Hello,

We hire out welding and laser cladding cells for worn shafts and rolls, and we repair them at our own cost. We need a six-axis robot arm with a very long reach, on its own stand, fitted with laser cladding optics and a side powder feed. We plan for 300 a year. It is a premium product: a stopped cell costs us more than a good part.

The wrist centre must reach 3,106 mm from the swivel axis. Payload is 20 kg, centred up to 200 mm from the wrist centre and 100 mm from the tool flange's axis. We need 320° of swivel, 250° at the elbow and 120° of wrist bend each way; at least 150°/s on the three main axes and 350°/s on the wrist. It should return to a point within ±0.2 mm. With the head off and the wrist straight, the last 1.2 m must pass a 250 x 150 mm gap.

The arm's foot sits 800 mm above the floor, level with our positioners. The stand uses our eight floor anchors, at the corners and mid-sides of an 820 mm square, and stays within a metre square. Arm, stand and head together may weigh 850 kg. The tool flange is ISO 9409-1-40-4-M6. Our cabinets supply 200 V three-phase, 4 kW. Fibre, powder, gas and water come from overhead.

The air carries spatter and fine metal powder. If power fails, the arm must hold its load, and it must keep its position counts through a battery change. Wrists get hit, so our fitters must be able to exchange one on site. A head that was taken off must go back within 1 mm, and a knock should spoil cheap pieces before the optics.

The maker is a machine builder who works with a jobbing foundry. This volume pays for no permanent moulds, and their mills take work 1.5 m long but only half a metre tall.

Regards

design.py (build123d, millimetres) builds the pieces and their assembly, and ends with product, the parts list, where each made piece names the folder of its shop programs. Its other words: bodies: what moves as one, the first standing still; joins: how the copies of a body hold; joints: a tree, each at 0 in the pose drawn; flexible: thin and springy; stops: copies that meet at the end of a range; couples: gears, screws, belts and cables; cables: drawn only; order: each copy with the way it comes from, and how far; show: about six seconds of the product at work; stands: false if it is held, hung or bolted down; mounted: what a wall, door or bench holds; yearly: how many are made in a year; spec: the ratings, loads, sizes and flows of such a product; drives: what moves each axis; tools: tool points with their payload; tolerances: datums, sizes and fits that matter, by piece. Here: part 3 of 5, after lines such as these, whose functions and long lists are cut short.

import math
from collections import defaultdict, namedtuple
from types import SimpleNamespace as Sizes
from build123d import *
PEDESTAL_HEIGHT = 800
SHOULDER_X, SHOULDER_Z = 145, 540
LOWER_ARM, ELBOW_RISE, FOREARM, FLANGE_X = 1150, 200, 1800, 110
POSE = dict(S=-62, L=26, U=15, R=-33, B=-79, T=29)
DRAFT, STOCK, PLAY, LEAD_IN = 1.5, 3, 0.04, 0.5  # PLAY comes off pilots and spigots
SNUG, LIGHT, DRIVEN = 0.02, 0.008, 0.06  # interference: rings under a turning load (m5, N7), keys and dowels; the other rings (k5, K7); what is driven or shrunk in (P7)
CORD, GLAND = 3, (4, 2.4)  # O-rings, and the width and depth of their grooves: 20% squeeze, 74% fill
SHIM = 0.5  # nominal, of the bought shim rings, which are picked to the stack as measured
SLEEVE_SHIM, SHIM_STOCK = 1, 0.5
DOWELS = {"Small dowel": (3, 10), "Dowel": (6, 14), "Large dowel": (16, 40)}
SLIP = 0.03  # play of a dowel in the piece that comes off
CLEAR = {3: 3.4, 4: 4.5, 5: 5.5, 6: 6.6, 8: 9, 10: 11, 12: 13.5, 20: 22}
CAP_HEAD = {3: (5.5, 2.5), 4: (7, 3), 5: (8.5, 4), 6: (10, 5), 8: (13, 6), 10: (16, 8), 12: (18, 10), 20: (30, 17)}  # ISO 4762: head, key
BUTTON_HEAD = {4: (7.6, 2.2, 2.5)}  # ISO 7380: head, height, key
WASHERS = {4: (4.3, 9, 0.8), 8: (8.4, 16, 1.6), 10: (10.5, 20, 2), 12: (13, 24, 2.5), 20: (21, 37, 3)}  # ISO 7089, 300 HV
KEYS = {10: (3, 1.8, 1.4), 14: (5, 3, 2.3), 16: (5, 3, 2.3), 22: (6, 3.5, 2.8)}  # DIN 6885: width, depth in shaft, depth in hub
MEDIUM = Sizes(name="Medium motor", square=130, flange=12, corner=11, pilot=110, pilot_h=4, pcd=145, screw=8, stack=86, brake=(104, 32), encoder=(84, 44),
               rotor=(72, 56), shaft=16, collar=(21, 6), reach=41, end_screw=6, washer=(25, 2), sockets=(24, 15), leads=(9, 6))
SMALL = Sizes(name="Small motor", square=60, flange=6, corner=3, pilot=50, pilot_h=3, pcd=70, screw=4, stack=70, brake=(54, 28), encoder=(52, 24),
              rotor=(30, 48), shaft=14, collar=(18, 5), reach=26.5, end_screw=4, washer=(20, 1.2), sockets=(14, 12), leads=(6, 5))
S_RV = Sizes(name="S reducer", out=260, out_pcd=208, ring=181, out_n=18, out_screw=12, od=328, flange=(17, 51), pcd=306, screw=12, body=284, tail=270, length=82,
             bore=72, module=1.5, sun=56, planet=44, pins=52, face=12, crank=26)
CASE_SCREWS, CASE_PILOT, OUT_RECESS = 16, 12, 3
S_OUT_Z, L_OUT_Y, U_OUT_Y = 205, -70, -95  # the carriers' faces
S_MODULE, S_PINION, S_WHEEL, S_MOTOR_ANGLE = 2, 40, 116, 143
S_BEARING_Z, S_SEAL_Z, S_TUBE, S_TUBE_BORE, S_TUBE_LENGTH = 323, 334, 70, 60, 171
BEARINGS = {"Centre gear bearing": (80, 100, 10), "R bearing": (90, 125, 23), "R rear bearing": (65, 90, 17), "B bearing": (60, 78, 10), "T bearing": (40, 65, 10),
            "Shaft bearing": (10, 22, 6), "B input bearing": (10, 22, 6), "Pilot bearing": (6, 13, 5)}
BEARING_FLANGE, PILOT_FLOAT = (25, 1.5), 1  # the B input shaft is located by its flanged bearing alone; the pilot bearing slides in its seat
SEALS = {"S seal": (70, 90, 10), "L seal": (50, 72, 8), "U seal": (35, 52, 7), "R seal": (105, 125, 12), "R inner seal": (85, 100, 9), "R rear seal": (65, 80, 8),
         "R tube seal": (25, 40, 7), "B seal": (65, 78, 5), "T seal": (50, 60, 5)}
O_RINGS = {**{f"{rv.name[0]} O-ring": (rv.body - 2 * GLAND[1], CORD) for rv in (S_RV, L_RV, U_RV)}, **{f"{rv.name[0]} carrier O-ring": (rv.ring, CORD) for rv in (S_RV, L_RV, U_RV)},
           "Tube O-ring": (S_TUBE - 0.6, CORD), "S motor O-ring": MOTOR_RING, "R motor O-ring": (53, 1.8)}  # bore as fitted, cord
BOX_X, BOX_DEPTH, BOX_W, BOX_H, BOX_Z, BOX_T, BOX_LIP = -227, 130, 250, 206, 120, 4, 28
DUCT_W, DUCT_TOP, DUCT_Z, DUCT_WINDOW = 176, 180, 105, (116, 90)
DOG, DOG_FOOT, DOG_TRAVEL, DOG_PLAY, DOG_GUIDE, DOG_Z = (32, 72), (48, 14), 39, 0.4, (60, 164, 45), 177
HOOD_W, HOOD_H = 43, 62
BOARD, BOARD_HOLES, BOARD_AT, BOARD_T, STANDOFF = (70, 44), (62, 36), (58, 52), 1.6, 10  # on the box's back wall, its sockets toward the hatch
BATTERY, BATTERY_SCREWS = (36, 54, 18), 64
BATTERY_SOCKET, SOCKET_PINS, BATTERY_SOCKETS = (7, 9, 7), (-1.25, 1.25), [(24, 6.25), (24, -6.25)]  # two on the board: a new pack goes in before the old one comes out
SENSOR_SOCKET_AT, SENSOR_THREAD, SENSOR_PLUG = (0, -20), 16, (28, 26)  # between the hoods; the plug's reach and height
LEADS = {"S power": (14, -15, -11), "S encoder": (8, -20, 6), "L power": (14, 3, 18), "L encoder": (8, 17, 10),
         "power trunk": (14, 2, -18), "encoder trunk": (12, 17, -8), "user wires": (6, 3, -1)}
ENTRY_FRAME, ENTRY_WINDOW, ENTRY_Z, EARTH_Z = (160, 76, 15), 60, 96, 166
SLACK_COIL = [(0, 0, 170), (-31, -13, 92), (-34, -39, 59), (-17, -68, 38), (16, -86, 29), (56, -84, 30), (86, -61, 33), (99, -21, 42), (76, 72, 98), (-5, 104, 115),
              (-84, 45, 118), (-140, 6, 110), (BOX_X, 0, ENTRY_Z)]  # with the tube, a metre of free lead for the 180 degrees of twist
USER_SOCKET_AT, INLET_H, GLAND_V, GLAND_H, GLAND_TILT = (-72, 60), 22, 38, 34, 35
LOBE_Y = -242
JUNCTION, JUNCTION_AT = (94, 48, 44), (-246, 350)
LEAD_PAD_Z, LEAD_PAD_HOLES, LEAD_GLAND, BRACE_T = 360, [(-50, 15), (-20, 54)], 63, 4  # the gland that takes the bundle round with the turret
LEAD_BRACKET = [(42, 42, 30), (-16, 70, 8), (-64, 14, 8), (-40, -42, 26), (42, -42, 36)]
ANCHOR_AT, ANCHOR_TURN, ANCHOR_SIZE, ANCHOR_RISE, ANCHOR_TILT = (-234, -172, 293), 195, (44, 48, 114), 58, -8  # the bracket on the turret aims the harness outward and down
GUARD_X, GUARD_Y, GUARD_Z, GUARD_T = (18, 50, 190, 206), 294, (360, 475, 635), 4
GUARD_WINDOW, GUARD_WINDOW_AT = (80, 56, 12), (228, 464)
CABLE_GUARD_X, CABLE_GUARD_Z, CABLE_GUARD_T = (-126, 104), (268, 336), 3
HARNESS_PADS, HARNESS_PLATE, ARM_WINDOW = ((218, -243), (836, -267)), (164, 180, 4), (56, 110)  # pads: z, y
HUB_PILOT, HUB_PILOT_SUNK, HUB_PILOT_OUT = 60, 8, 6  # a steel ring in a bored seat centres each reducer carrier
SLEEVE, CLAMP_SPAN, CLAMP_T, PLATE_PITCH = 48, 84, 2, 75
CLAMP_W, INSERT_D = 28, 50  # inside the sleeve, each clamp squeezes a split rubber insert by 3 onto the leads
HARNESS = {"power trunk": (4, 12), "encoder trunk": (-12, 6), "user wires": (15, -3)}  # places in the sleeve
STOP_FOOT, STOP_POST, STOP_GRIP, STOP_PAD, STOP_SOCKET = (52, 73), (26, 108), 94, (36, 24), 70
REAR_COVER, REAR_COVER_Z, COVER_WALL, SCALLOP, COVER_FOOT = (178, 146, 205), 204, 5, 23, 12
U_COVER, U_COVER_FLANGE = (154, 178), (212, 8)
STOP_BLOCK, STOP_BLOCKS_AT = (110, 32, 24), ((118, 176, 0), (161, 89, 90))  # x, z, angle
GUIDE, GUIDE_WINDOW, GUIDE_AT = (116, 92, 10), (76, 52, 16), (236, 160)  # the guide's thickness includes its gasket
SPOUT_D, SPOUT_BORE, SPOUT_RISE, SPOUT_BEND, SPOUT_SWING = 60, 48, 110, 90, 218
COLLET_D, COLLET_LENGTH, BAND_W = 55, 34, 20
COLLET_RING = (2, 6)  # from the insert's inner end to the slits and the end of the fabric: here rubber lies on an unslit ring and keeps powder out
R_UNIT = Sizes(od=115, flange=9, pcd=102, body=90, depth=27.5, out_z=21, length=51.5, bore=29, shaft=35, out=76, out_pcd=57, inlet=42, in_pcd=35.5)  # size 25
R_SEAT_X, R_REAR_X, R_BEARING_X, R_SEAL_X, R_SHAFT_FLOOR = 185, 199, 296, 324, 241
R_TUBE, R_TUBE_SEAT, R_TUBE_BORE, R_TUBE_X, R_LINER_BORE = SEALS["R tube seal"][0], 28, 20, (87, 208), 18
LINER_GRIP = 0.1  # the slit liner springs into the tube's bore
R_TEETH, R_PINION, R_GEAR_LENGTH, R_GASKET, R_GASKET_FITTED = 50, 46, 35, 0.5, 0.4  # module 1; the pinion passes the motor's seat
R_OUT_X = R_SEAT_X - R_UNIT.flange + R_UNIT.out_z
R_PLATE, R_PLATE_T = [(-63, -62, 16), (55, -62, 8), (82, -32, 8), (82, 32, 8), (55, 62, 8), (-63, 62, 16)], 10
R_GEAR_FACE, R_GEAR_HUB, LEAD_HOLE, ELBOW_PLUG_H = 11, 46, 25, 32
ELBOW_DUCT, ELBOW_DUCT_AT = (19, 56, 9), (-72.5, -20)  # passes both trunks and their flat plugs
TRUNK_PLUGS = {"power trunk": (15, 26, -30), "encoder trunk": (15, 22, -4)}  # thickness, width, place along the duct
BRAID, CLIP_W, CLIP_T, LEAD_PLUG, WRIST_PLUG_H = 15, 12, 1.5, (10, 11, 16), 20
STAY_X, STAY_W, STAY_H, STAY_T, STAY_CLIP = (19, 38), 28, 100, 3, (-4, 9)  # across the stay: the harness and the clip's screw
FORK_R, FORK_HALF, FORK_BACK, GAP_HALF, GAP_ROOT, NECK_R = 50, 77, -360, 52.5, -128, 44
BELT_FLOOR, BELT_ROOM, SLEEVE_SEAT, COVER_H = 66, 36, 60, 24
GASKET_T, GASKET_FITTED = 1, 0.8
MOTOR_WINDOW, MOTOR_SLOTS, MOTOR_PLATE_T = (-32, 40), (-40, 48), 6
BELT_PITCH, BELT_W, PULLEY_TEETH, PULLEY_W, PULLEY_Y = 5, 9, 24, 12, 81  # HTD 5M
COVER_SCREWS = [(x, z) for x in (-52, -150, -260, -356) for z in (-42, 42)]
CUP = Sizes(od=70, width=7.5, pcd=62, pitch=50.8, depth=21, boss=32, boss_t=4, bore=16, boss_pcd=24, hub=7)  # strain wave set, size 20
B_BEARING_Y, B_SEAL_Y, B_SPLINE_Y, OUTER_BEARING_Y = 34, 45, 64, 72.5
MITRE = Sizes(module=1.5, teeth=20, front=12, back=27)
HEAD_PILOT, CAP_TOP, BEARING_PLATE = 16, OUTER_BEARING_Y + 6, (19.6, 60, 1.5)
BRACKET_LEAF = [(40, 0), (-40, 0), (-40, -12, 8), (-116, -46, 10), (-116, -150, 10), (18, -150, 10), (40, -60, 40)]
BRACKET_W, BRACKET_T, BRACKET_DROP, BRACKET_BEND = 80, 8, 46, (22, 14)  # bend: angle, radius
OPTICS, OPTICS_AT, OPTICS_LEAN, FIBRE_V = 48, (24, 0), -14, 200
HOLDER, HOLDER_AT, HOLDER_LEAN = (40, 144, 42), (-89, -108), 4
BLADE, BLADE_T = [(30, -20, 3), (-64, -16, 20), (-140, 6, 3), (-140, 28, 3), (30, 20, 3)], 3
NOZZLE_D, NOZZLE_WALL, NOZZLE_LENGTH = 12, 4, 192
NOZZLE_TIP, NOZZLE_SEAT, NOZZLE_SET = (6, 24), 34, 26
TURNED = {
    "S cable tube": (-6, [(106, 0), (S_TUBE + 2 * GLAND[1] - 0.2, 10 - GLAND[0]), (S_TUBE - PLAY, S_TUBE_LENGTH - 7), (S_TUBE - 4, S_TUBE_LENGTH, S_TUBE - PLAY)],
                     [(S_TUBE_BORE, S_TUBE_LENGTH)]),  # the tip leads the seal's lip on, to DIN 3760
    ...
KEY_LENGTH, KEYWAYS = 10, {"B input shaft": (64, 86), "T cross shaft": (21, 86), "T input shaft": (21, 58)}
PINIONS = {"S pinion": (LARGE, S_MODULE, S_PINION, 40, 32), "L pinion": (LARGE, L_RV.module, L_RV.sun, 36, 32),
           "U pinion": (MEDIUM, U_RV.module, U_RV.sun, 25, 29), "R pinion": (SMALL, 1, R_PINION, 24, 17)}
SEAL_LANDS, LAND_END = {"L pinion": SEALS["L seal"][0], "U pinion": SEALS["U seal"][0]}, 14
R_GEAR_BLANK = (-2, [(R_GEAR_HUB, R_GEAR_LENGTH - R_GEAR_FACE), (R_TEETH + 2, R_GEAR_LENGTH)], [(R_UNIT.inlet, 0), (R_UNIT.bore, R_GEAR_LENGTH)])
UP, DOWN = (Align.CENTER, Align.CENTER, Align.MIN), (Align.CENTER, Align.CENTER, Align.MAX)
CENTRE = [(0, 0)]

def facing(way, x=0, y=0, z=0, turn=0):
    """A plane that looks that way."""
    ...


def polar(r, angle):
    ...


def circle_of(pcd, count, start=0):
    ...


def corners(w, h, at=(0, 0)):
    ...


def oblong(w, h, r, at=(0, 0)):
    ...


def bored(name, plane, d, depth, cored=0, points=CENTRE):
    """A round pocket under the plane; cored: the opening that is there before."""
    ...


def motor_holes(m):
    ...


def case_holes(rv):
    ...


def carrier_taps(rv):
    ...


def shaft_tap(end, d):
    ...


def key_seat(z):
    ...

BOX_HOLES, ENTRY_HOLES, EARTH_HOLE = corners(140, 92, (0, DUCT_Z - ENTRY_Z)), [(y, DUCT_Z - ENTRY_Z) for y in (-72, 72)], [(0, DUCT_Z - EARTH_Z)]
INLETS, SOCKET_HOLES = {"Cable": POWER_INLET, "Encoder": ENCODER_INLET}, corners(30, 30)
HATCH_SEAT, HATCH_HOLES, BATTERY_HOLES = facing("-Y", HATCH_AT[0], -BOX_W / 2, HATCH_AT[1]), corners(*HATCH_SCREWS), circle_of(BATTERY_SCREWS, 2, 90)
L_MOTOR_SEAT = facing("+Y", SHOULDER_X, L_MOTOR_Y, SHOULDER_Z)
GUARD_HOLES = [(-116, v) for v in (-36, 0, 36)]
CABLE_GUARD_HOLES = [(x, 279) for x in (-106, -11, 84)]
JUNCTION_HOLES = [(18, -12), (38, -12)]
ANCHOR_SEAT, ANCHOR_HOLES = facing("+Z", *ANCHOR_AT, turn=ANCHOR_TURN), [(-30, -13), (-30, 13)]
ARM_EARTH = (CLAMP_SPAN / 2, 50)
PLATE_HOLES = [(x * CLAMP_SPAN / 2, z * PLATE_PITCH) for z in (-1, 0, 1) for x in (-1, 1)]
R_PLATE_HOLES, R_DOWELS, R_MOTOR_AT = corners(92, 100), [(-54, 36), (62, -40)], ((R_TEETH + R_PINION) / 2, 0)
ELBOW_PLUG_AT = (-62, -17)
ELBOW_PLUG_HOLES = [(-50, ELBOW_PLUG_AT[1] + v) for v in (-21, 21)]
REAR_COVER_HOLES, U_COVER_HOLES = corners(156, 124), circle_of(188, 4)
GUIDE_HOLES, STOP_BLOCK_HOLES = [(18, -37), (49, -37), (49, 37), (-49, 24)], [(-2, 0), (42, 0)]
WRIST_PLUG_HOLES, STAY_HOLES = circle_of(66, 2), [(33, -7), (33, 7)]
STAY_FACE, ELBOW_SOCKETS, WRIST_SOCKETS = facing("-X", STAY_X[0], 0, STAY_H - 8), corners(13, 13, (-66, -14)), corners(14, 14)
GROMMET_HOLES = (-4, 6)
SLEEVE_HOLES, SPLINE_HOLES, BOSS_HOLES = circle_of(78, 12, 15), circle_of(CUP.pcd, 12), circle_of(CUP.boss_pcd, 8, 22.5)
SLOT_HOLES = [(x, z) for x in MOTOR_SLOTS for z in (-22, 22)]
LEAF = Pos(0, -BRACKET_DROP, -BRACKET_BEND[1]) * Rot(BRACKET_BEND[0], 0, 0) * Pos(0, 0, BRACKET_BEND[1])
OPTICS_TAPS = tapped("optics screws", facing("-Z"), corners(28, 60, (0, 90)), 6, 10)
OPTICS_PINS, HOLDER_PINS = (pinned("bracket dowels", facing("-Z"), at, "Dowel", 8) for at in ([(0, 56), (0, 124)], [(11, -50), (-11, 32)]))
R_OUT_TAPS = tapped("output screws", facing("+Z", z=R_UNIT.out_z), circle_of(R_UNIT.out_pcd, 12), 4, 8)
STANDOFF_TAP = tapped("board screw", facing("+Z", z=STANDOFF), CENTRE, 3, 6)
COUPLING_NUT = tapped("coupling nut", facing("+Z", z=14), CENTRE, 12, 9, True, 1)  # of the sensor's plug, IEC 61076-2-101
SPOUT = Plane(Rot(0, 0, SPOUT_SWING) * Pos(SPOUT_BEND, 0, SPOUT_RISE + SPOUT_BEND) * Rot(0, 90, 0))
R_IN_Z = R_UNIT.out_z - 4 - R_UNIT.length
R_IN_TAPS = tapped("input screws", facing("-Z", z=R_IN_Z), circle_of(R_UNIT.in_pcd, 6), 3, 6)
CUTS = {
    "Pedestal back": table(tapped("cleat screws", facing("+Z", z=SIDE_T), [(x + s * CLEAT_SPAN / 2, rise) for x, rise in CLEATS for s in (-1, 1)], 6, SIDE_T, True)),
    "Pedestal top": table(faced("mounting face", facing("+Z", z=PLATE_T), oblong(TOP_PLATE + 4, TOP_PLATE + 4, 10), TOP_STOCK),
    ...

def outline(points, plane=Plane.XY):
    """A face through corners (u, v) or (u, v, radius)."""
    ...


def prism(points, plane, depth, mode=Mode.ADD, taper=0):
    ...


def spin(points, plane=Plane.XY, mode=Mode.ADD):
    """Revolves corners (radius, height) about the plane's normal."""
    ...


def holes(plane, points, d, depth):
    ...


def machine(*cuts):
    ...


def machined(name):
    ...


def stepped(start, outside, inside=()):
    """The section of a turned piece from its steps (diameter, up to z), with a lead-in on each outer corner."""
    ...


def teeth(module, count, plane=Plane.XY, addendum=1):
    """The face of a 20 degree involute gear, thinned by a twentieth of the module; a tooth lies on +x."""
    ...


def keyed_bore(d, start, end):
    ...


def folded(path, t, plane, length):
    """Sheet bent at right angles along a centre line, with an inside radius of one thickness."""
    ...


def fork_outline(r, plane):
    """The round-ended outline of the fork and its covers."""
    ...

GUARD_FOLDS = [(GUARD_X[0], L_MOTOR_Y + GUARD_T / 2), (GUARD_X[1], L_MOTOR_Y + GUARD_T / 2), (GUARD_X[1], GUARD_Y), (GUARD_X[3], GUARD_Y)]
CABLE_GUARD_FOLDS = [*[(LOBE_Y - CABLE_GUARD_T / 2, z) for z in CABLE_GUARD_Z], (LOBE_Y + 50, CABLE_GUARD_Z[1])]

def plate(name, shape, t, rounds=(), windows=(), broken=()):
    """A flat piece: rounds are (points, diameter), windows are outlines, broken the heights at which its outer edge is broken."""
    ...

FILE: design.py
def make_harness_stay():
    leg, toe = STAY_X[0] + STAY_T / 2, STAY_X[1]
    with BuildPart() as stay:
        folded([(toe, STAY_T / 2), (leg, STAY_T / 2), (leg, STAY_H)], STAY_T, facing("-Y", y=STAY_W / 2), STAY_W)
        machined("Harness stay")
    return stay.part


def make_bearing_plate():
    """Shuts the flange of the B input bearing in"""
    bore, outside, t = BEARING_PLATE
    with BuildPart() as piece:
        Cylinder(outside / 2, t, align=UP)
        Hole(bore / 2)
        holes(facing("+Z", z=t), CUTS["B bearing cap"]["plate screws"].points, 3.6, t)
    return piece.part


def make_lead_bracket():
    return plate("Lead bracket", LEAD_BRACKET, BRACE_T, [(LEAD_PAD_HOLES, 7), (CENTRE, LEAD_GLAND + 0.4)])


def make_harness_bracket():
    foot, width, height = ANCHOR_SIZE
    with BuildPart() as bracket:
        folded([(-foot, BRACE_T / 2), (-BRACE_T / 2, BRACE_T / 2), (-BRACE_T / 2, height)], BRACE_T, facing("-Y", y=width / 2), width)
        holes(facing("+Z", z=BRACE_T), ANCHOR_HOLES, 7, BRACE_T)
        machined("Harness bracket")
    return bracket.part


def make_motor_guard():
    _, _, step, front = GUARD_X
    low, waist, top = GUARD_Z
    with BuildPart() as guard:
        folded(GUARD_FOLDS, GUARD_T, facing("+Z", z=low), top - low)
        prism([(step, low), (front, low), (front, waist + 16), (step, waist)], facing("-Y", y=GUARD_Y + 5), 10, Mode.SUBTRACT)
        prism(oblong(*GUARD_WINDOW, GUARD_WINDOW_AT), facing("+X", GUARD_X[1] - 5), 10, Mode.SUBTRACT)
        holes(L_MOTOR_SEAT.offset(GUARD_T), GUARD_HOLES, 7, GUARD_T)
    return guard.part


def make_cable_guard():
    with BuildPart() as guard:
        folded(CABLE_GUARD_FOLDS, CABLE_GUARD_T, facing("+X", CABLE_GUARD_X[0]), CABLE_GUARD_X[1] - CABLE_GUARD_X[0])
        holes(facing("-Y", y=LOBE_Y - CABLE_GUARD_T), CABLE_GUARD_HOLES, 7, CABLE_GUARD_T)
    return guard.part


def make_harness_plate():
    return plate("Harness plate", oblong(*HARNESS_PLATE[:2], 8), HARNESS_PLATE[2], [([*PLATE_HOLES, ARM_EARTH], 7)])


def make_r_motor_plate():
    return plate("R motor plate", R_PLATE, R_PLATE_T)


def make_wrist_motor_plate():
    back, front = MOTOR_SLOTS
    with BuildPart() as piece:
        prism(oblong(front - back + 18, 68, 8, ((back + front) / 2, 0)), Plane.XY, MOTOR_PLATE_T)
        with BuildSketch():
            with Locations(*SLOT_HOLES):  # the plate slides to tension the belt
                SlotOverall(9, 5)
        extrude(amount=MOTOR_PLATE_T, mode=Mode.SUBTRACT)
        machined("Wrist motor plate")
    return piece.part

def make_cover_gasket():
    with BuildPart() as gasket:
        extrude(fork_outline(FORK_R - 2, Plane.XY), amount=GASKET_T)
        extrude(fork_outline(BELT_ROOM + 1, Plane.XY), amount=GASKET_T, mode=Mode.SUBTRACT)
        holes(facing("+Z", z=GASKET_T), COVER_SCREWS, CLEAR[4], GASKET_T)
    return gasket.part


def make_r_plate_gasket():
    with BuildPart() as gasket:
        add(plate("R plate gasket", R_PLATE, R_GASKET, [(R_PLATE_HOLES + R_DOWELS, CLEAR[6])]))
        for room in (CUTS["Elbow casing"][name] for name in ("gear room", "R pinion room")):
            holes(facing("+Z", z=R_GASKET), room.points, room.d, R_GASKET)
    return gasket.part


def make_rear_gasket():
    w, h, _ = REAR_COVER
    with BuildPart() as gasket:
        prism(oblong(w, h, 15), Plane.XY, GASKET_T)
        with BuildSketch():
            RectangleRounded(w - 2 * COVER_WALL, h - 2 * COVER_WALL, 15)
            with Locations(*corners(w, h)):
                Circle(SCALLOP + COVER_WALL, mode=Mode.SUBTRACT)
        extrude(amount=GASKET_T, mode=Mode.SUBTRACT)
        holes(facing("+Z", z=GASKET_T), REAR_COVER_HOLES, CLEAR[6], GASKET_T)
    return gasket.part


def make_u_cover_gasket():
    inside = U_COVER[0] - 2 * COVER_WALL
    with BuildPart() as gasket:
        Cylinder(U_COVER_FLANGE[0] / 2 - 1, GASKET_T, align=UP)
        prism(oblong(inside, inside, 19), Plane.XY, GASKET_T, Mode.SUBTRACT)
        holes(facing("+Z", z=GASKET_T), U_COVER_HOLES, CLEAR[6], GASKET_T)
    return gasket.part


def make_guide_gasket():
    return plate("Guide gasket", oblong(*GUIDE[:2], 10), GASKET_T, [(GUIDE_HOLES, 9.3)], [oblong(*GUIDE_WINDOW)])


def make_sleeve_shim():
    """One under each sleeve: together they centre the wrist body and preload its bearings"""
    with BuildPart() as shim:
        Cylinder(42, SLEEVE_SHIM, align=UP)
        Hole(CUP.od / 2 + 0.3)
        holes(facing("+Z", z=SLEEVE_SHIM), SLEEVE_HOLES, CLEAR[3], SLEEVE_SHIM)
    return shim.part


def make_r_shim():
    """Between the reducer's output and the rear cone: sets the preload of both R bearings"""
    with BuildPart() as shim:
        Cylinder(R_UNIT.out / 2 - 0.5, R_REAR_X - R_OUT_X, align=UP)
        Hole(BEARINGS["R rear bearing"][0] / 2 + 0.2)
    return shim.part


def make_head_bracket():
    angle, r = BRACKET_BEND
    half = BRACKET_W / 2
    with BuildPart() as bracket:
        prism([(-half, -BRACKET_DROP), (half, -BRACKET_DROP), (half, 34, 24), (-half, 34, 24)], Plane.XY, BRACKET_T)
        revolve(bracket.faces().sort_by(Axis.Y)[0], axis=Axis((0, -BRACKET_DROP, -r), (1, 0, 0)), revolution_arc=angle)
        prism(BRACKET_LEAF, Plane(LEAF), BRACKET_T)
        machined("Head bracket")
    return bracket.part


def make_spatter_shield():
    return plate("Spatter shield", BLADE, BLADE_T, [(CUTS["Nozzle holder"]["blade screws"].points, CLEAR[4])])


def make_backup_board():
    return plate("Backup board", corners(*BOARD), BOARD_T, [(corners(*BOARD_HOLES), 3.2), ([(x, y + pin) for x, y in BATTERY_SOCKETS for pin in SOCKET_PINS], 1)])


# ---- Milled, sawn and printed pieces
def block(name, size):
    with BuildPart() as piece:
        Box(*size, align=UP)
        machined(name)
    return piece.part


def make_stop_block():
    return block("Stop block", STOP_BLOCK)


def make_s_stop_guide():
    return block("S stop guide", DOG_GUIDE)


def make_nozzle_holder():
    return block("Nozzle holder", HOLDER)


def ring(bore, outside, height):
    with BuildPart() as piece:
        spin(corners((outside - bore) / 2, height, ((outside + bore) / 4, height / 2)))
    return piece.part


def make_powder_nozzle():
    bore, (tip, taper) = NOZZLE_D / 2 - NOZZLE_WALL, NOZZLE_TIP
    with BuildPart() as nozzle:
        spin([(bore, 0), (NOZZLE_D / 2, 0), (NOZZLE_D / 2, NOZZLE_LENGTH - taper), (tip / 2, NOZZLE_LENGTH), (bore, NOZZLE_LENGTH)])
    return nozzle.part


def make_harness_guide():
    knee = facing("+Z", z=SPOUT_RISE, turn=SPOUT_SWING)
    with BuildPart() as guide:
        prism(oblong(*GUIDE[:2], 10), Plane.XY.offset(GASKET_FITTED), GUIDE[2] - GASKET_FITTED)
        for d, mode in ((SPOUT_D, Mode.ADD), (SPOUT_BORE, Mode.SUBTRACT)):
            with BuildSketch(mode=Mode.PRIVATE) as section:
                Circle(d / 2)
            extrude(knee * section.face(), amount=GASKET_FITTED - SPOUT_RISE, mode=mode)
            revolve(knee * section.face(), axis=Axis(knee.from_local_coords((SPOUT_BEND, 0)), knee.y_dir), revolution_arc=90, mode=mode)
        fillet(guide.edges().filter_by(lambda e: e.geom_type == GeomType.CIRCLE and (e.arc_center - Vector(0, 0, GUIDE[2])).length < 0.1), 4)
        spin([(SPOUT_BORE / 2, 0), (COLLET_D / 2, 0), (COLLET_D / 2, COLLET_LENGTH, 1), (SLEEVE / 2 - 0.5, COLLET_LENGTH, 2), (SLEEVE / 2 - 0.5, COLLET_RING[1] + 2), (SPOUT_BORE / 2, COLLET_RING[1])], SPOUT)
        for w, h in ((3, SPOUT_D), (SPOUT_D, 3)):
            prism(corners(w, h), SPOUT.offset(COLLET_RING[1]), COLLET_LENGTH, Mode.SUBTRACT)
        holes(facing("+Z", z=GUIDE[2]), GUIDE_HOLES, 9.3, GUIDE[2])
    return guide.part


# ---- Turned pieces and gears
def turned(name):
    with BuildPart() as piece:
        spin(stepped(*TURNED[name]))
        machined(name)
    return piece.part


def make_s_cable_tube():
    return turned("S cable tube")


def make_s_stop_pin():
    return turned("S stop pin")


def make_s_stop_dog():
    return turned("S stop dog")


def make_stop_post():
    return turned("Stop post")


def make_hub_pilot():
    return turned("Hub pilot")


def make_head_pilot():
    return turned("Head pilot")


def make_r_cable_tube():
    return turned("R cable tube")


def make_r_shaft():
    return turned("R shaft")


def make_b_sleeve():
    return turned("B sleeve")


def make_t_sleeve():
    return turned("T sleeve")


def make_b_bearing_cap():
    return turned("B bearing cap")


def make_t_bearing_holder():
    return turned("T bearing holder")


def make_wrist_nose():
    return turned("Wrist nose")


def make_seal_retainer():
    return turned("Seal retainer")


def make_clamp_ring():
    return turned("Clamp ring")


def make_tool_flange():
    return turned("Tool flange")


def make_b_input_shaft():
    return turned("B input shaft")


def make_t_cross_shaft():
    return turned("T cross shaft")


def make_t_input_shaft():
    return turned("T input shaft")


def make_long_spacer():
    return turned("Long spacer")


def make_short_spacer():
    return turned("Short spacer")


def pinion_blank(name):
    motor, module, count, hub, start = PINIONS[name]
    end = motor.reach + 0.5
    first = (SEAL_LANDS[name], LAND_END) if name in SEAL_LANDS else (hub, start)
    return motor.collar[1], [first, (module * (count + 2), end)], [(motor.shaft, end)]


def hobbed(blank, module, count, start):
    """A turned blank with teeth from start to its far end."""
    with BuildPart(mode=Mode.PRIVATE) as kept:
        extrude(teeth(module, count, facing("+Z", z=start - 1), 1.1), amount=blank[1][-1][1] - start + 2)
        prism(corners(2 * module * count, 2 * module * count), facing("-Z", z=start - 1), start - blank[0])
    spin(stepped(*blank), facing("+Z", turn=180 / count))
    add(kept.part, mode=Mode.INTERSECT)


def pinion(name):
    motor, module, count, hub, start = PINIONS[name]
    with BuildPart() as gear:
        hobbed(pinion_blank(name), module, count, start)
        if name in SEAL_LANDS:
            spin([(hub / 2, LAND_END), (hub, LAND_END), (hub, start), (hub / 2, start)], mode=Mode.SUBTRACT)
        keyed_bore(motor.shaft, motor.collar[1], motor.reach + 1)
    return gear.part


def make_s_pinion():
    return pinion("S pinion")


def make_l_pinion():
    return pinion("L pinion")


def make_u_pinion():
    return pinion("U pinion")


def make_r_pinion():
    return pinion("R pinion")


def make_r_gear():
    with BuildPart() as gear:
        hobbed(R_GEAR_BLANK, 1, R_TEETH, R_GEAR_LENGTH - R_GEAR_FACE)
        machined("R gear")
    return gear.part


# ---- Bought: servo motors
def motor_housing(m):
    half, flat = m.square / 2, m.square / 2 - m.corner
    waist = m.pcd / math.sqrt(2) - half - 1.5 * m.screw  # the corners are cut back for the screws
    octagon = lambda a: [(half, a), (a, half), (-a, half), (-half, a), (-half, -a), (-a, -half), (a, -half), (half, -a)]
    with BuildPart() as housing:
        prism(octagon(flat), facing("-Z"), m.flange)
        prism(octagon(waist), facing("-Z"), m.stack)
        Cylinder((m.pilot - PLAY) / 2, m.pilot_h, align=UP)
        holes(facing("+Z", z=-m.flange), CENTRE, m.brake[0] - 4, m.stack)
        Hole(m.collar[0] / 2 + 0.05)
        holes(Plane.XY, motor_holes(m), CLEAR[m.screw], m.flange)
    return housing.part


def motor_stator(m):
    with BuildPart() as stator:
        spin(stepped(m.flange, [(m.brake[0] - 4, m.stack - 4)], [(m.rotor[0] + 1.5, m.stack - 4)]), facing("-Z"))
    return stator.part


def motor_can(m, d, start, length, lid_bore):
    """A round case behind the stator, with the socket for its lead on +x."""
    with BuildPart() as can:
        prism(oblong(m.sockets[0], min(m.sockets[0], length - 6), 3), facing("+X", z=-start - length / 2), d / 2 + m.sockets[1])
        spin([(0, start), (d / 2, start), (d / 2, start + length, 2), (0, start + length)], facing("-Z"))
        holes(facing("+Z", z=-start), CENTRE, 0.7 * d, length - 8)
        if lid_bore:
            holes(facing("+Z", z=-start), CENTRE, lid_bore, length)
    return can.part


def motor_brake(m):
    return motor_can(m, m.brake[0], m.stack, m.brake[1], m.shaft + 0.1)


def motor_encoder(m):
    return motor_can(m, m.encoder[0], m.stack + m.brake[1], m.encoder[1], 0)


def motor_rotor(m):
    width, sunk, _ = KEYS[m.shaft]
    tail, middle = -m.stack - m.brake[1], -(m.stack + m.flange) / 2
    with BuildPart() as rotor:  # code disc, brake disc, magnets, collar and shaft
        spin(stepped(tail - 8, [(0.6 * m.encoder[0], tail - 6), (m.shaft, -m.stack - 10), (0.66 * m.brake[0], -m.stack - 6), (m.shaft, middle - m.rotor[1] / 2),
                                (m.rotor[0], middle + m.rotor[1] / 2), m.collar, (m.shaft - 0.02, m.reach)]))
        with BuildSketch(facing("+X", m.shaft / 2 - sunk, 0, (m.collar[1] + m.reach) / 2, turn=90)):
            SlotOverall(m.reach - m.collar[1] - 4, width - 0.02)
        extrude(amount=width)
        machine(shaft_tap(m.reach, m.end_screw))
    return rotor.part


# ---- Bought: reducers
def crank_circle(rv):
    return rv.module * (rv.sun + rv.planet)


def rv_ratio(rv):
    return 1 + rv.pins * rv.planet / rv.sun


def reducer_case(rv):
    start, seat = rv.flange
    with BuildPart() as case:
        spin(stepped(6, [(rv.body - 4, start), (rv.od, seat), (rv.body - PLAY, seat + 4), (rv.body - 2 * GLAND[1], seat + 4 + GLAND[0]), (rv.body - PLAY, seat + CASE_PILOT), (rv.tail, rv.length)],
                     [(rv.out + 0.1, 0.3 * rv.length), (rv.out - 11.9, 0.7 * rv.length), (rv.out + 0.1, rv.length)]))
        holes(facing("+Z", z=seat), case_holes(rv), CLEAR[rv.screw], seat - start)
    return case.part


def reducer_carrier(rv):
    with BuildPart() as carrier:  # with its two lobed discs and main bearings
        spin(stepped(0, [(rv.out - PLAY, 0.3 * rv.length - 0.02), (rv.out - 12, 0.7 * rv.length + 0.02), (rv.out - PLAY, rv.length)], [(rv.bore, rv.length)]))
        holes(facing("+Z", z=rv.length), circle_of(crank_circle(rv), 3), rv.crank + 0.1, rv.length)
        machine(carrier_taps(rv))
        if rv is S_RV:  # seat of the centre gear's lower bearing
            _, outside, width = BEARINGS["Centre gear bearing"]
            holes(facing("+Z", z=rv.length), CENTRE, outside, width)
            holes(facing("+Z", z=rv.length), CENTRE, outside - 6, width + 2)
            holes(facing("+Z", z=rv.length), circle_of(crank_circle(rv), 3, 60), 12, rv.length)  # the grease's ways through the windows of the discs
        else:  # centring bore, H7
            machine(bored("pilot seat", facing("-Z"), HUB_PILOT, HUB_PILOT_OUT + 1))
    return carrier.part


def reducer_crank(rv):
    with BuildPart() as crank:
        spin(stepped(8, [(rv.crank, rv.length + 3)]))
        extrude(teeth(rv.module, rv.planet, facing("+Z", z=rv.length + 1.5)), amount=rv.face)
    return crank.part


def make_centre_gear():
    top = S_BEARING_Z - S_OUT_Z
    with BuildPart() as gear:
        extrude(teeth(S_RV.module, S_RV.sun, facing("+Z", z=S_RV.length)), amount=17)
        spin(stepped(S_RV.length - 10, [(80, S_RV.length + 1)]))
        extrude(teeth(S_MODULE, S_WHEEL, facing("+Z", z=top - 20)), amount=15)
        spin(stepped(top - 6, [(86, top), (80 + LIGHT, top + 10)]))
        Hole(S_RV.bore / 2)
    return gear.part


def o_ring(name):
    bore, cord = O_RINGS[name]
    with BuildPart() as seal:
        Torus((bore + cord) / 2, cord / 2)
    return seal.part


def make_r_reducer_housing():
    u = R_UNIT
    with BuildPart() as housing:
        spin(stepped(-u.depth, [(u.body - PLAY, 0), (u.od, u.flange), (u.body - PLAY, u.out_z - 1)], [(u.shaft + 0.1, 2), (u.out + 0.1, u.out_z - 1)]))
        holes(facing("+Z", z=u.flange), circle_of(u.pcd, 12), CLEAR[4], u.flange)
    return housing.part


def make_r_reducer_output():
    with BuildPart() as output:
        spin(stepped(2.3, [(R_UNIT.out, R_UNIT.out_z)], [(R_UNIT.shaft + 0.9, R_UNIT.out_z - 3), (44, R_UNIT.out_z)]))
        machine(R_OUT_TAPS)
    return output.part


def make_r_reducer_input():
    end = R_IN_Z + R_UNIT.length
    with BuildPart() as shaft:
        spin(stepped(R_IN_Z, [(R_UNIT.inlet - PLAY, -R_UNIT.depth - 0.4), (R_UNIT.shaft, end)], [(R_UNIT.bore, end)]))
        holes(R_IN_TAPS.plane, R_IN_TAPS.points, R_IN_TAPS.d, R_IN_TAPS.depth)
    return shaft.part


def make_circular_spline():
    with BuildPart() as spline:  # the fine teeth are drawn smooth
        spin(stepped(0, [(CUP.od - PLAY, CUP.width)], [(CUP.pitch + 0.1, CUP.width)]))
        holes(facing("+Z", z=CUP.width), SPLINE_HOLES, 3.5, CUP.width)
    return spline.part


def make_flexspline(screw, pins=()):
    r, low, wall = CUP.pitch / 2 - 0.2, -CUP.depth, 0.8
    with BuildPart() as cup:
        spin([(CUP.bore / 2, low), (CUP.boss / 2, low), (CUP.boss / 2, low + 0.6), (r, low + 0.6, 2), (r, CUP.width), (r - wall, CUP.width),
              (r - wall, low + 0.6 + wall, 1.2), (CUP.boss / 2, low + 0.6 + wall), (CUP.boss / 2, low + CUP.boss_t), (CUP.bore / 2, low + CUP.boss_t)])
        holes(facing("+Z", z=low + CUP.boss_t), BOSS_HOLES, CLEAR[screw], CUP.boss_t)
        if pins:
            holes(facing("+Z", z=low + CUP.boss_t), pins, DOWELS["Small dowel"][0] + SLIP, CUP.boss_t)
    return cup.part


def make_wave_generator():
    with BuildPart() as plug:
        spin(stepped(-CUP.hub, [(20, 0), (CUP.pitch - 2.2, CUP.width - 0.3), (15, CUP.width + 1)]))
        keyed_bore(10, -CUP.hub, CUP.width + 1)
    return plug.part


# ---- Bought: mitre gears, pulleys, belts, bearings and seals
def make_mitre_gear():
    m, r = MITRE.module, MITRE.module * MITRE.teeth / 2
    flank = [(-1.5 * m, 0.82 * m), (-0.5 * m, 0.82 * m), (0, 0.74 * m), (0.5 * m, 0.55 * m), (m, 0.28 * m)]  # height over the pitch cone, half thickness
    tooth = flank + [(h, -w) for h, w in flank[::-1]]
    with BuildPart() as one:
        loft([outline([(h * s, w * s) for h, w in tooth], Plane((r * s, 0, r * s), x_dir=(1, 0, -1), z_dir=(1, 0, 1))) for s in (0.74, 0.99)], ruled=True)
    with BuildPart() as gear:
        spin([(0, MITRE.front), (9.5, MITRE.front), (9.8, 11.7), (13.7, 16.3), (12, 18), (12, MITRE.back - 1), (7.5, MITRE.back - 1), (7.5, MITRE.back - SHIM), (0, MITRE.back - SHIM)])
        with PolarLocations(0, MITRE.teeth):
            add(one.part)
        keyed_bore(10, MITRE.front, MITRE.back)
    return gear.part


PULLEY_R = PULLEY_TEETH * BELT_PITCH / (2 * math.pi)


def pulley(bore, hub, hub_start):
    with BuildPart() as wheel:
        with BuildSketch(facing("+Z", z=PULLEY_Y)):
            Circle(PULLEY_R - 0.57)
            with PolarLocations(PULLEY_R - 1.15, PULLEY_TEETH):
                Circle(1.65, mode=Mode.SUBTRACT)
        extrude(amount=PULLEY_W)
        with Locations((0, 0, PULLEY_Y), (0, 0, PULLEY_Y + PULLEY_W - 1)):
            Cylinder(21.5, 1, align=UP)
        with Locations((0, 0, hub_start)):
            Cylinder(hub / 2, PULLEY_Y - hub_start, align=UP)
        keyed_bore(bore, hub_start, PULLEY_Y + PULLEY_W)
    return wheel.part


def make_motor_pulley():
    return pulley(SMALL.shaft, 26, BELT_FLOOR + SMALL.collar[1])


def make_driven_pulley():
    return pulley(10, 15, OUTER_BEARING_Y + 6)


def belt(span):
    """Runs round the origin and round x = -span."""
    wrap = math.pi * PULLEY_R

    def point(s, h):
        half, s = divmod(s, wrap + span)
        x, y = polar(PULLEY_R + h, 180 * s / wrap - 90) if s < wrap else (wrap - s, PULLEY_R + h)
        return (-span - x, -y) if half % 2 else (x, y)

    tooth = ((-1.5, -0.57), (-0.9, -2.4), (0.9, -2.4), (1.5, -0.57))
    with BuildPart() as loop:
        with BuildSketch(facing("+Z", z=PULLEY_Y + (PULLEY_W - BELT_W) / 2)):
            with Locations((-span / 2, 0)):
                SlotCenterToCenter(span, 2 * (PULLEY_R + 1.2))
            Polygon(*[point(k * BELT_PITCH + u, h) for k in range(round(2 * (wrap + span) / BELT_PITCH)) for u, h in tooth], align=None, mode=Mode.SUBTRACT)
        extrude(amount=BELT_W)
    return loop.part


def race(name):
    bore, outside, _ = BEARINGS[name]
    return bore + 0.35 * (outside - bore)


def inner_ring(name):
    return ring(BEARINGS[name][0], race(name), BEARINGS[name][2])


def outer_ring(name):
    bore, outside, width = BEARINGS[name]
    inner, land = race(name) / 2 + 0.05, (bore + 0.68 * (outside - bore)) / 2
    with BuildPart() as outer:  # with the rolling elements between their seals
        spin([(outside / 2, 0), (outside / 2, width), (land, width), (land, width - 0.5), (inner, width - 0.5), (inner, 0.5), (land, 0.5), (land, 0)])
    return outer.part


def flanged_outer_ring(name):
    (_, outside, width), (flange, t) = BEARINGS[name], BEARING_FLANGE
    with BuildPart() as outer:
        add(outer_ring(name))
        spin([(outside / 2, width - t), (flange / 2, width - t), (flange / 2, width), (outside / 2, width)])
    return outer.part


def lip_seal(name):
    shaft, outside, width = SEALS[name]
    lip, rim = shaft / 2 - 0.15, outside / 2
    with BuildPart() as seal:
        spin([(rim, 0), (rim, width), (lip + 0.8, width), (lip, 0.3 * width), (lip + 0.8, 0.1 * width), (lip + 2, 0.1 * width), (lip + 2, width - 1.5), (rim - 1.5, width - 1.5), (rim - 1.5, 0)])
    return seal.part


# ---- Bought: fasteners and small parts
def hex_socket(across, top, depth):
    prism(circle_of(across / math.cos(math.pi / 6), 6), facing("-Z", z=top), depth, Mode.SUBTRACT)


def cap_screw(d, length):
    head, key = CAP_HEAD[d]
    with BuildPart() as screw:
        spin([(0, -length), (d / 2 - 0.4, -length), (d / 2, 0.4 - length), (d / 2, 0), (head / 2, 0), (head / 2, 0.9 * d), (head / 2 - 0.1 * d, d), (0, d)])
        hex_socket(key, d, 0.55 * d)
    return screw.part


def button_screw(d, length):
    head, height, key = BUTTON_HEAD[d]
    with BuildPart() as screw:
        spin([(0, -length), (d / 2 - 0.4, -length), (d / 2, 0.4 - length), (d / 2, 0), (head / 2, 0), (head / 2, 0.4), (0.4 * head, 0.65 * height), (0.22 * head, height), (0, height)])
        hex_socket(key, height, 0.7 * height)
    return screw.part


def grub(d, length, key):
    with BuildPart() as screw:
        spin(stepped(-length, [(d, 0)]))
        hex_socket(key, 0, length / 2)
    return screw.part


def dowel(name):
    with BuildPart() as pin:
        spin(stepped(0, [DOWELS[name]]))
    return pin.part


def make_key():
    with BuildPart() as key:
        with BuildSketch():
            SlotOverall(KEY_LENGTH, KEYS[10][0])
        extrude(amount=KEYS[10][0])
    return key.part


def make_compression_sleeve():
    with BuildPart() as sleeve:
        spin(stepped(0, [(9, GUIDE[2]), (12, GUIDE[2] + 1)], [(6.5, GUIDE[2] + 1)]))
    return sleeve.part


def make_standoff():
    with BuildPart() as post:
        prism(circle_of(6.35, 6), Plane.XY, STANDOFF)
        Cylinder(1.5, BOX_T, align=DOWN)
        holes(STANDOFF_TAP.plane, CENTRE, 3, STANDOFF_TAP.depth)
    return post.part


def saddle(d, count, span, width):
    """Squeezes so many cables, side by side, by a millimetre."""
    r, end = d / 2 - 0.5, span / 2 + 10
    side = r + (count - 1) * d / 2
    half = [(side, 2 * r, r - 0.5), (side, 0, 2 * CLAMP_T), (end, 0), (end, CLAMP_T), (side + CLAMP_T, CLAMP_T, CLAMP_T), (side + CLAMP_T, 2 * r + CLAMP_T, r + CLAMP_T - 0.5)]
    with BuildPart() as clamp:
        prism(half + [(-p[0], *p[1:]) for p in half[::-1]], facing("-Y", y=width / 2), width)
        holes(facing("+Z", z=CLAMP_T), circle_of(span, 2), 7, CLAMP_T)
    return clamp.part


def make_harness_insert():
    with BuildPart() as insert:  # the slits by which the leads go in are left out
        spin(stepped(0, [(INSERT_D, CLAMP_W)]))
        for name, at in HARNESS.items():
            holes(facing("+Z", z=CLAMP_W), [at], LEADS[name][0], CLAMP_W)
    return insert.part


CLIP_AXIS = (STAY_CLIP[0], (BRAID - 1) / 2 + CLIP_T)


def make_harness_clip():
    """Squeezes the forearm harness by a millimetre."""
    (u, r), screw, side = CLIP_AXIS, STAY_CLIP[1], facing("-Y", y=CLIP_W / 2)
    with BuildPart() as clip:
        with BuildSketch(side):
            Polygon((u, 0), (screw + 5, 0), (screw + 5, 2 * CLIP_T), (u, 2 * CLIP_T), align=None)
            with Locations(CLIP_AXIS):
                Circle(r)
                Circle(r - CLIP_T, mode=Mode.SUBTRACT)
        extrude(amount=CLIP_W)
        holes(facing("+Z", z=2 * CLIP_T), [(screw, 0)], CLEAR[4], 2 * CLIP_T)
    return clip.part


def make_r_tube_liner():
    (start, end), inside, outside = R_TUBE_X, R_LINER_BORE / 2, (R_TUBE_BORE + LINER_GRIP) / 2
    with BuildPart() as liner:
        spin([(inside, start - 2, 3), (14, start - 2), (14, start), (outside, start), (outside, end + 6), (inside, end + 6, 0.8)])
    return liner.part


def make_band_clamp():
    with BuildPart() as clamp:  # its bolt and trunnions are drawn as one
        Cylinder(COLLET_D / 2 + 1.5, BAND_W, align=UP)
        prism(oblong(34, 14, 6, (0, COLLET_D / 2 + 5)), Plane.XY, BAND_W)
        prism(circle_of(11.5, 6), facing("+X", 16, COLLET_D / 2 + 6, BAND_W / 2), 6)
        Hole(COLLET_D / 2)
    return clamp.part


def make_grommet():
    with BuildPart() as grommet:
        spin(stepped(-4.5, [(LEAD_HOLE + 3, -2), (LEAD_HOLE, 2), (LEAD_HOLE + 5, 5)]))
        for d, u in zip(MEDIUM.leads, GROMMET_HOLES):
            holes(facing("+Z", z=5), [(u, 0)], d, 10)
    return grommet.part


def make_tube_bush():
    with BuildPart() as bush:
        spin([(S_TUBE_BORE / 2 - 1.5, -6, 5), (37, -6, 2), (37, 0), (S_TUBE_BORE / 2, 0), (S_TUBE_BORE / 2, 30), (S_TUBE_BORE / 2 - 1.5, 30, 1)])
    return bush.part


def make_lead_gland():
    with BuildPart() as gland:
        spin(stepped(-4, [(LEAD_GLAND + 7, 0), (LEAD_GLAND, BRACE_T + 8)]))
        for d, x, y in LEADS.values():
            holes(facing("+Z", z=BRACE_T + 8), [(x, y)], d, BRACE_T + 12)
    return gland.part


def make_gland_nut():
    with BuildPart() as nut:
        prism([(*p, 6) for p in circle_of(81, 6, 30)], Plane.XY, 7)
        Hole(LEAD_GLAND / 2)
    return nut.part


def make_edge_trim():
    def shape(grown):
        return oblong(GUARD_WINDOW[0] + 2 * grown, GUARD_WINDOW[1] + 2 * grown, GUARD_WINDOW[2] + grown)

    with BuildPart() as trim:
        prism(shape(0), facing("+Z", z=-GUARD_T / 2), GUARD_T)
        for way in ("+Z", "-Z"):
            prism(shape(1.5), facing(way).offset(GUARD_T / 2), 1.8)
        prism(shape(-2.5), facing("+Z", z=-GUARD_T), 2 * GUARD_T, Mode.SUBTRACT)
    return trim.part


def make_hose_fitting():
    with BuildPart() as fitting:
        spin(stepped(-7, [(10, 1), (13.8, 21)]))
        prism(circle_of(16.2, 6), Plane.XY, 5)
        holes(facing("+Z", z=21), CENTRE, 8, 18.5)
        Hole(3)
    return fitting.part


# ---- Bought: electrics and optics
def bundled(x, y):
    """Points and directions of the lead at this place in the bundle, from the foot of the cable tube round the slack coil to the entry frame."""
    spine = [Vector(p) for p in SLACK_COIL]
    ways = [Vector(0, 0, -1), *[((b - a).normalized() + (c - b).normalized()).normalized() for a, b, c in zip(spine, spine[1:], spine[2:])], Vector(-1, 0, 0)]
    offsets = [Vector(x, y)]
    for a, b in zip(ways, ways[1:]):
        offsets.append(offsets[-1].rotate(Axis((0, 0, 0), a.cross(b)), a.get_angle(b)))
    return [(*(p + offset), *-along) for p, offset, along in zip(spine, offsets, ways)]


def make_entry_frame():
    w, h, t = ENTRY_FRAME
    ends = [(d, bundled(x, y)[-1]) for d, x, y in LEADS.values()]
    return plate("Entry frame", oblong(w, h, 4, (0, DUCT_Z - ENTRY_Z)), t, [(ENTRY_HOLES, CLEAR[6]), *[([(p[1], DUCT_Z - p[2])], d) for d, p in ends]])


def make_earth_terminal():
    with BuildPart() as terminal:
        Cylinder(6, 1, align=UP)
        prism(corners(16, 5, (8, 0)), Plane.XY, 1)
        spin(stepped(13, [(6.7, 26.5)], [(4, 26.5)]), facing("+X", z=3.5))
        holes(facing("+Z", z=1), CENTRE, 6.4, 1)
    return terminal.part


def inlet_housing(size):
    with BuildPart() as inlet:
        prism(oblong(HOOD_W + 1, size.screws + 11, 4), Plane.XY, 4)
        prism(oblong(HOOD_W, size.length, 4), Plane.XY, INLET_H)
        prism(oblong(34, size.length - 10, 2), facing("-Z"), 15)
        holes(facing("+Z", z=4), corners(32, size.screws), CLEAR[4], 4)
    return inlet.part


def hood_gland(size):
    return Plane(Pos(0, GLAND_V - size.length / 2, HOOD_H - 6) * Rot(GLAND_TILT, 0, 0))


def inlet_hood(size):
    w, h, length = HOOD_W, size.length, HOOD_H
    with BuildPart() as hood:
        prism([(-h / 2, 0), (h / 2, 0), (h / 2, 30, 30), (8, length, 10), (-h / 2, length, 6)], facing("+X", -w / 2), w)
        fillet([e for f in hood.faces().filter_by(Axis.X) for e in f.edges() if e.center().Z > 1], 4)
        spin([(0, -10), (16, -10), (16, GLAND_H, 4), (0, GLAND_H)], hood_gland(size))
        prism(circle_of(40, 6), hood_gland(size).offset(GLAND_H - 18), 8)
    return hood.part


def make_user_socket():
    with BuildPart() as socket:
        prism(oblong(38, 38, 3), Plane.XY, 3)
        spin(stepped(-12, [(28, 1), (29, 10), (34, 24)]))  # with its cap
        holes(facing("+Z", z=3), SOCKET_HOLES, CLEAR[3], 3)
    return socket.part


def make_battery():
    w, length, h = BATTERY
    with BuildPart() as pack:
        prism([(-w / 2, 0), (w / 2, 0), (w / 2, h, 8), (-w / 2, h, 8)], facing("-Y", y=length / 2), length)
        prism(oblong(14, length + 20, 3), Plane.XY, 3)
        holes(facing("+Z", z=3), BATTERY_HOLES, CLEAR[3], 3)
    return pack.part


def make_battery_socket():
    with BuildPart() as header:
        Box(*BATTERY_SOCKET, align=UP)
        with Locations(*[(0, pin, 0) for pin in SOCKET_PINS]):
            Cylinder(0.5, BOARD_T, align=DOWN)
    return header.part


def make_position_sensor():
    with BuildPart() as sensor:
        prism(oblong(84, 26, 3), Plane.XY, 4)
        prism(oblong(54, 26, 3), Plane.XY, 20)
        holes(facing("+Z", z=4), [(-34, 0), (34, 0)], CLEAR[4], 4)
    return sensor.part


def make_sensor_socket():
    with BuildPart() as socket:
        spin(stepped(-10, [(SENSOR_THREAD, 1), (12, 14)]))
        prism(circle_of(22, 6), Plane.XY, 4)
    return socket.part


def make_sensor_plug():
    reach, height = SENSOR_PLUG
    with BuildPart() as plug:
        spin(stepped(5, [(15, 17), (13, height + 7)]))
        spin(stepped(0, [(10, reach - 8), (7, reach)]), facing("+Y", z=height))
        machine(COUPLING_NUT)
    return plug.part


def make_lead_plug():
    with BuildPart() as plug:
        Box(*LEAD_PLUG)
        chamfer(plug.edges().filter_by(Axis.Z).group_by(Axis.Y)[-1], 2)  # keyed
    return plug.part


def plug_sockets(points, z):
    with Locations(*[(*p, z) for p in points]):
        Box(*LEAD_PLUG, mode=Mode.SUBTRACT)


def make_turret_connector():  # both mated halves, with steel bushes for the screws
    return plate("Turret connector", oblong(*JUNCTION[:2], 6), JUNCTION[2], [(JUNCTION_HOLES, CLEAR[4])])


def make_elbow_connector():  # likewise
    with BuildPart() as connector:
        add(plate("Elbow connector", oblong(36, 54, 4, ELBOW_PLUG_AT), ELBOW_PLUG_H, [(ELBOW_PLUG_HOLES, CLEAR[4])]))
        for t, w, v in TRUNK_PLUGS.values():
            prism(oblong(t, w, 4, (ELBOW_DUCT_AT[0], v)), facing("+Z", z=1 - R_PLATE_T), R_PLATE_T - 1)
        plug_sockets(ELBOW_SOCKETS, ELBOW_PLUG_H)
    return connector.part

def make_wrist_connector():  # likewise
    with BuildPart() as connector:
        prism(oblong(73, 14, 6), Plane.XY, 3)
        prism(oblong(36, 28, 3), facing("+Z", z=-12), WRIST_PLUG_H + 12)
        plug_sockets(WRIST_SOCKETS, WRIST_PLUG_H)
        holes(facing("+Z", z=3), WRIST_PLUG_HOLES, CLEAR[3], 3)
    return connector.part


def make_laser_optics():
    beam = facing("+Y", z=OPTICS / 2)
    with BuildPart() as head:
        prism(oblong(OPTICS, OPTICS, 5), beam.offset(-150), 180)  # focusing module
        spin([(0, 30), (22, 30), (22, 40), (28, 44), (28, 84), (25, 86), (25, 92), (31, 94), (31, 134), (20, 168), (20, 184), (15, 186), (15, FIBRE_V), (0, FIBRE_V)], beam)  # collimator, fibre socket
        spin([(0, -166), (19, -166), (19, -150), (0, -150)], beam)  # cover glass
        prism(oblong(60, 54, 4), beam.offset(-180), 14)  # cross jet
        prism(oblong(44, 40, 4), beam.offset(-190), 10)
        prism(oblong(56, 50, 4), beam.offset(-202), 12)
        machine(OPTICS_TAPS, OPTICS_PINS._replace(points=OPTICS_PINS.points[:1]))
        with BuildSketch(OPTICS_PINS.plane):  # the second dowel finds a slot
            with Locations(OPTICS_PINS.points[1]):
                SlotCenterToCenter(2, OPTICS_PINS.d, rotation=90)
        extrude(amount=-OPTICS_PINS.depth, mode=Mode.SUBTRACT)
    return head.part


BASE = Pos(0, 0, PEDESTAL_HEIGHT)
TURRET = BASE * Rot(0, 0, POSE["S"])
ARM = TURRET * Pos(SHOULDER_X, 0, SHOULDER_Z) * Rot(0, POSE["L"], 0)
ELBOW = ARM * Pos(0, 0, LOWER_ARM) * Rot(0, POSE["U"], 0)
TUBE = ELBOW * Pos(0, 0, ELBOW_RISE) * Rot(POSE["R"], 0, 0)
FORK = TUBE * Pos(FOREARM, 0, 0)
WRIST = FORK * Rot(0, POSE["B"], 0)
FLANGE = WRIST * Rot(POSE["T"], 0, 0)

# ---- Copies, in the order in which they go together
PLACES, BODIES, JOINS, FASTENERS = defaultdict(list), defaultdict(list), [], {}


def point(frame, *p):
    return [round(v, 4) for v in (frame * Pos(*p)).position]


def way(frame, *v):
    return [round(c, 7) for c in (frame * Pos(*v)).position - frame.position]


def via(body, frame, *points):
    """Points (x, y, z) of a cable, or (x, y, z, and its direction there)."""
    return [[body, point(frame, *p[:3]), way(frame, *Vector(*p[3:]).normalized()) if p[3:] else None] for p in points]


def cable(d, *runs, finish="black rubber"):
    through = [list(p) for run in runs for p in run]
    for k, p in enumerate(through):
        legs = [Vector(b[1]) - Vector(a[1]) for a, b in zip(through[max(k - 1, 0):k + 1], through[max(k - 1, 0) + 1:k + 2])]
        p[2] = p[2] or [round(v, 4) for v in sum((leg / leg.length ** 2 for leg in legs), Vector()).normalized()]
    return {"d": d, "finish": finish, "through": through}


def copy(name, body, place):
    PLACES[name].append(place)
    BODIES[body].append(f"{name}-{len(PLACES[name])}")
    return BODIES[body][-1]


def step(names, frame, travel):
    """Comes in along the frame's z: from above if travel is positive."""
    return {"put": names, "from": way(frame, 0, 0, math.copysign(1, travel)), "travel": abs(travel)}


def fit(name, body, place, travel, join=None):
    new = copy(name, body, place)
    if join:
        JOINS.append([new, *join])
    return step([new], place, travel)


def first(name, body, place):
    return {"put": [copy(name, body, place)]}


def group(name, frame, travel, *steps):
    return [{"group": name, "steps": list(steps)}, step(["@" + name], frame, travel)]


def on_holes(name, body, frame, cut, lift, travel, pick=slice(None)):
    seat = frame * cut.plane.location
    return step([copy(name, body, seat * Pos(*p, lift)) for p in cut.points[pick]], seat, travel)


def bolts(body, frame, taps, grip, length, head="Cap", pick=slice(None), travel=0, locked=False, patched=False):
    """Screws (cap screws in class 12.9) into tapped holes, through a grip of that thickness. On ABS, which thread lock cracks, a nylon patch locks them."""
    name = f"{head} screw M{taps.d}x{length}" + ", thread lock" * locked + ", nylon patch" * patched
    FASTENERS[name] = {"bought": f"{'ISO4762' if head == 'Cap' else 'ISO7380'} M{taps.d}x{length}", "finish": "blackened steel"}
    return on_holes(name, body, frame, taps, grip, travel or length + 2, pick)


def washered(body, frame, taps, grip, length, locked=False):
    """Screws on hardened washers."""
    name = f"Washer M{taps.d}"
    FASTENERS[name] = {"bought": f"ISO7089 M{taps.d}", "finish": "blackened steel"}
    return [on_holes(name, body, frame, taps, grip, 20), bolts(body, frame, taps, grip + WASHERS[taps.d][2], length, locked=locked)]


def from_the_side(straight, frame, cut):
    """Fasteners round a tube or drum: each comes in radially, then runs home."""
    seat = frame * cut.plane.location
    return [{"put": [name], "path": [way(seat, 0, 0, straight["travel"]), way(seat, *p, 0)]} for name, p in zip(straight["put"], cut.points)]


def flange_bolts(body, frame, taps, grip, length, locked=True):
    return [one for row in washered(body, frame, taps, grip, length, locked) for one in from_the_side(row, frame, taps)]


def dowels(name, body, frame, piece, cut, sunk=0):
    """Dowels pressed into a piece's holes: to their floor, or so far."""
    pins = on_holes(name, body, frame, CUTS[piece][cut], -(sunk or CUTS[piece][cut].depth), DOWELS[name][1] + 6)
    JOINS.extend([pin, f"{piece}-1", "press"] for pin in pins["put"])
    return pins


def plugs(body, frame, piece, *names, sunk=1):
    return [on_holes("Grease plug", body, frame, CUTS[piece][f"{name} plugs"], -sunk, 12) for name in names]


def bearing(name, place, travel, outer, inner):
    """outer, inner: the body of each ring and the copy that it is pressed to, or None where it slides."""
    rings = [copy(f"{name} {which} ring", body, place) for which, (body, _) in (("outer", outer), ("inner", inner))]
    JOINS.extend([new, seat, "press"] for new, (_, seat) in zip(rings, (outer, inner)) if seat)
    return step(rings, place, travel)


def motor(m, body, rotor, place, key_angle=0):
    parts = [copy(f"{m.name} {part}", body, place) for part in ("housing", "stator", "brake", "encoder")]
    return step([*parts, copy(f"{m.name} rotor", rotor, place * Rot(0, 0, key_angle))], place, -m.reach - 10)


def end_screw(m, body, place, end):
    """A washer and a screw that hold a hub on a shaft's end; on a pinion the washer lies on liquid gasket and shuts the keyway against the grease."""
    return [fit(f"End washer M{m.end_screw}", body, place * Pos(0, 0, end + 0.5), 20),
            bolts(body, place, shaft_tap(end, m.end_screw), 0.5 + m.washer[1], {4: 10, 6: 16, 8: 20}[m.end_screw], "Button" if m is SMALL else "Cap", locked=True)]


def keyed_on_motor(name, m, body):
    place = PLACES[f"{m.name} rotor"][-1]
    return [fit(name, body, place, m.reach + 10), *end_screw(m, body, place, m.reach)]


def meshed(angle, driver, driven):
    """How far a gear is turned that lies at this angle from one with a tooth on +x."""
    return angle + 180 + (180 + angle * driver) / driven


def reducer(rv, place, carrier, housing, output, taps, frame, length, extra=()):
    axis = rv.name[0]
    cranks = [copy(f"{rv.name} crank", f"{axis} crank {k + 1}", carrier * Pos(*polar(crank_circle(rv) / 2, 120 * k)) * Rot(0, 0, meshed(120 * k, rv.sun, rv.planet))) for k in range(3)]
    return [*group(rv.name, place, -90, {"put": [copy(f"{rv.name} case", housing, place), copy(f"{rv.name} carrier", output, carrier), *cranks, *extra]},
                   fit(f"{axis} O-ring", housing, place * Pos(0, 0, rv.flange[1] + 6), 90)),
            bolts(housing, frame, taps, rv.flange[1] - rv.flange[0], length)]


def carrier_ring(rv, body, drive):
    return fit(f"{rv.name[0]} carrier O-ring", body, drive * Pos(0, 0, -GLAND[1] / 2), 20)


def shaft_key(shaft, body, place, k):
    return fit("Shaft key", body, place * key_seat(KEYWAYS[shaft][k]).location, 4, (f"{shaft}-1", "press"))


def belt_drive(axis, side, motor_x, body, shaft):
    """The motor on its plate, both pulleys and the belt in one side of the fork."""
    seat, rotor = side * Pos(motor_x, 0, BELT_FLOOR), f"{axis} rotor"
    return [*group(f"{axis} motor", side, 150, first("Wrist motor plate", "forearm", seat), motor(SMALL, "forearm", rotor, seat),
                   bolts("forearm", seat, CUTS["Wrist motor plate"]["motor screws"], SMALL.flange, 12, locked=True)),
            *washered("forearm", FORK, CUTS["Wrist fork"][f"{axis} plate screws"], MOTOR_PLATE_T, 14, locked=True),
            fit("Motor pulley", rotor, side * Pos(motor_x, 0, 0), 30), *end_screw(SMALL, rotor, seat, SMALL.reach),
            fit("Driven pulley", body, shaft, 30), *end_screw(SMALL, body, side, PULLEY_Y + PULLEY_W - 0.5),
            {"put": [copy(f"{axis} belt", "forearm", side)], "in_place": "wound"},  # endless: it goes on together with the second pulley
            fit("Cover gasket", "forearm", side * Pos(0, 0, FORK_HALF), 30), fit("Side cover", "forearm", side * Pos(0, 0, FORK_HALF + GASKET_FITTED), 30),
            bolts("forearm", FORK, CUTS["Wrist fork"][f"{axis} cover screws"], 7 + GASKET_FITTED, 16, locked=True)]


def stop_pin(axis, seat):
    place = ARM * facing("+Y", *seat).location
    post = fit("Stop post", "lower arm", place, STOP_SOCKET)
    return [post, bolts("lower arm", ARM, CUTS["Lower arm"][f"{axis} stop screw"], STOP_GRIP, 110, locked=True),
            fit("Stop buffer", "lower arm", place * Pos(0, 0, STOP_POST[1] - STOP_PAD[1]), 30, (post["put"][0], "press"))]


def stop_block(k):
    taps = CUTS["Elbow casing"][f"stop screws {k}"]
    return [dowels("Large dowel", "elbow", ELBOW, "Elbow casing", f"stop dowel {k}"), fit("Stop block", "elbow", ELBOW * taps.plane.location, 24),
            bolts("elbow", ELBOW, taps, STOP_BLOCK[2] - 10, 30, locked=True)]


def through_clamp(body, place, *spots):
    return via(body, place, *[(0, v, (SLEEVE - 1) / 2, 0, 1, 0) for v in spots])


def sections_along(run, last):
    """The body and the cross-section at each point of a cable, carried back from the last one without twist."""
    planes = [last]
    for _, at, along in run["through"][-2::-1]:
        before, back = planes[0], -Vector(along).normalized()
        across = before.x_dir - (before.z_dir + back) * before.x_dir.dot(back) / (1 + before.z_dir.dot(back))
        planes.insert(0, Plane(tuple(at), across, back))
    return [(p[0], plane.location) for p, plane in zip(run["through"], planes)]


def harness_clamp(body, place):
    """The insert goes round the leads, the sleeve is closed over it, and the saddle goes over both."""
    end = Vector(through_clamp(body, place, CLAMP_W / 2)[0][1])
    insert = copy("Harness insert", body, min((at for _, at in SLEEVE_SECTIONS), key=lambda at: (at.position - end).length))
    return [step([insert], place, 20), fit("Harness clamp", body, place, 50, (insert, "clamp"))]


def harness_end(body, frame, taps, plug, face, sockets):
    """Plugs, stay and clip at one end of the forearm harness."""
    stay = frame * taps.plane.location
    return [fit("Harness stay", body, stay, 20), bolts(body, frame, taps, STAY_T, 8, locked=True), step([copy(plug, body, face * Pos(*p)) for p in sockets], face, 12),
            fit("Harness clip", body, stay * STAY_FACE.location, 10), bolts(body, stay, CUTS["Harness stay"]["clip screw"], 2 * CLIP_T, 8, locked=True)]
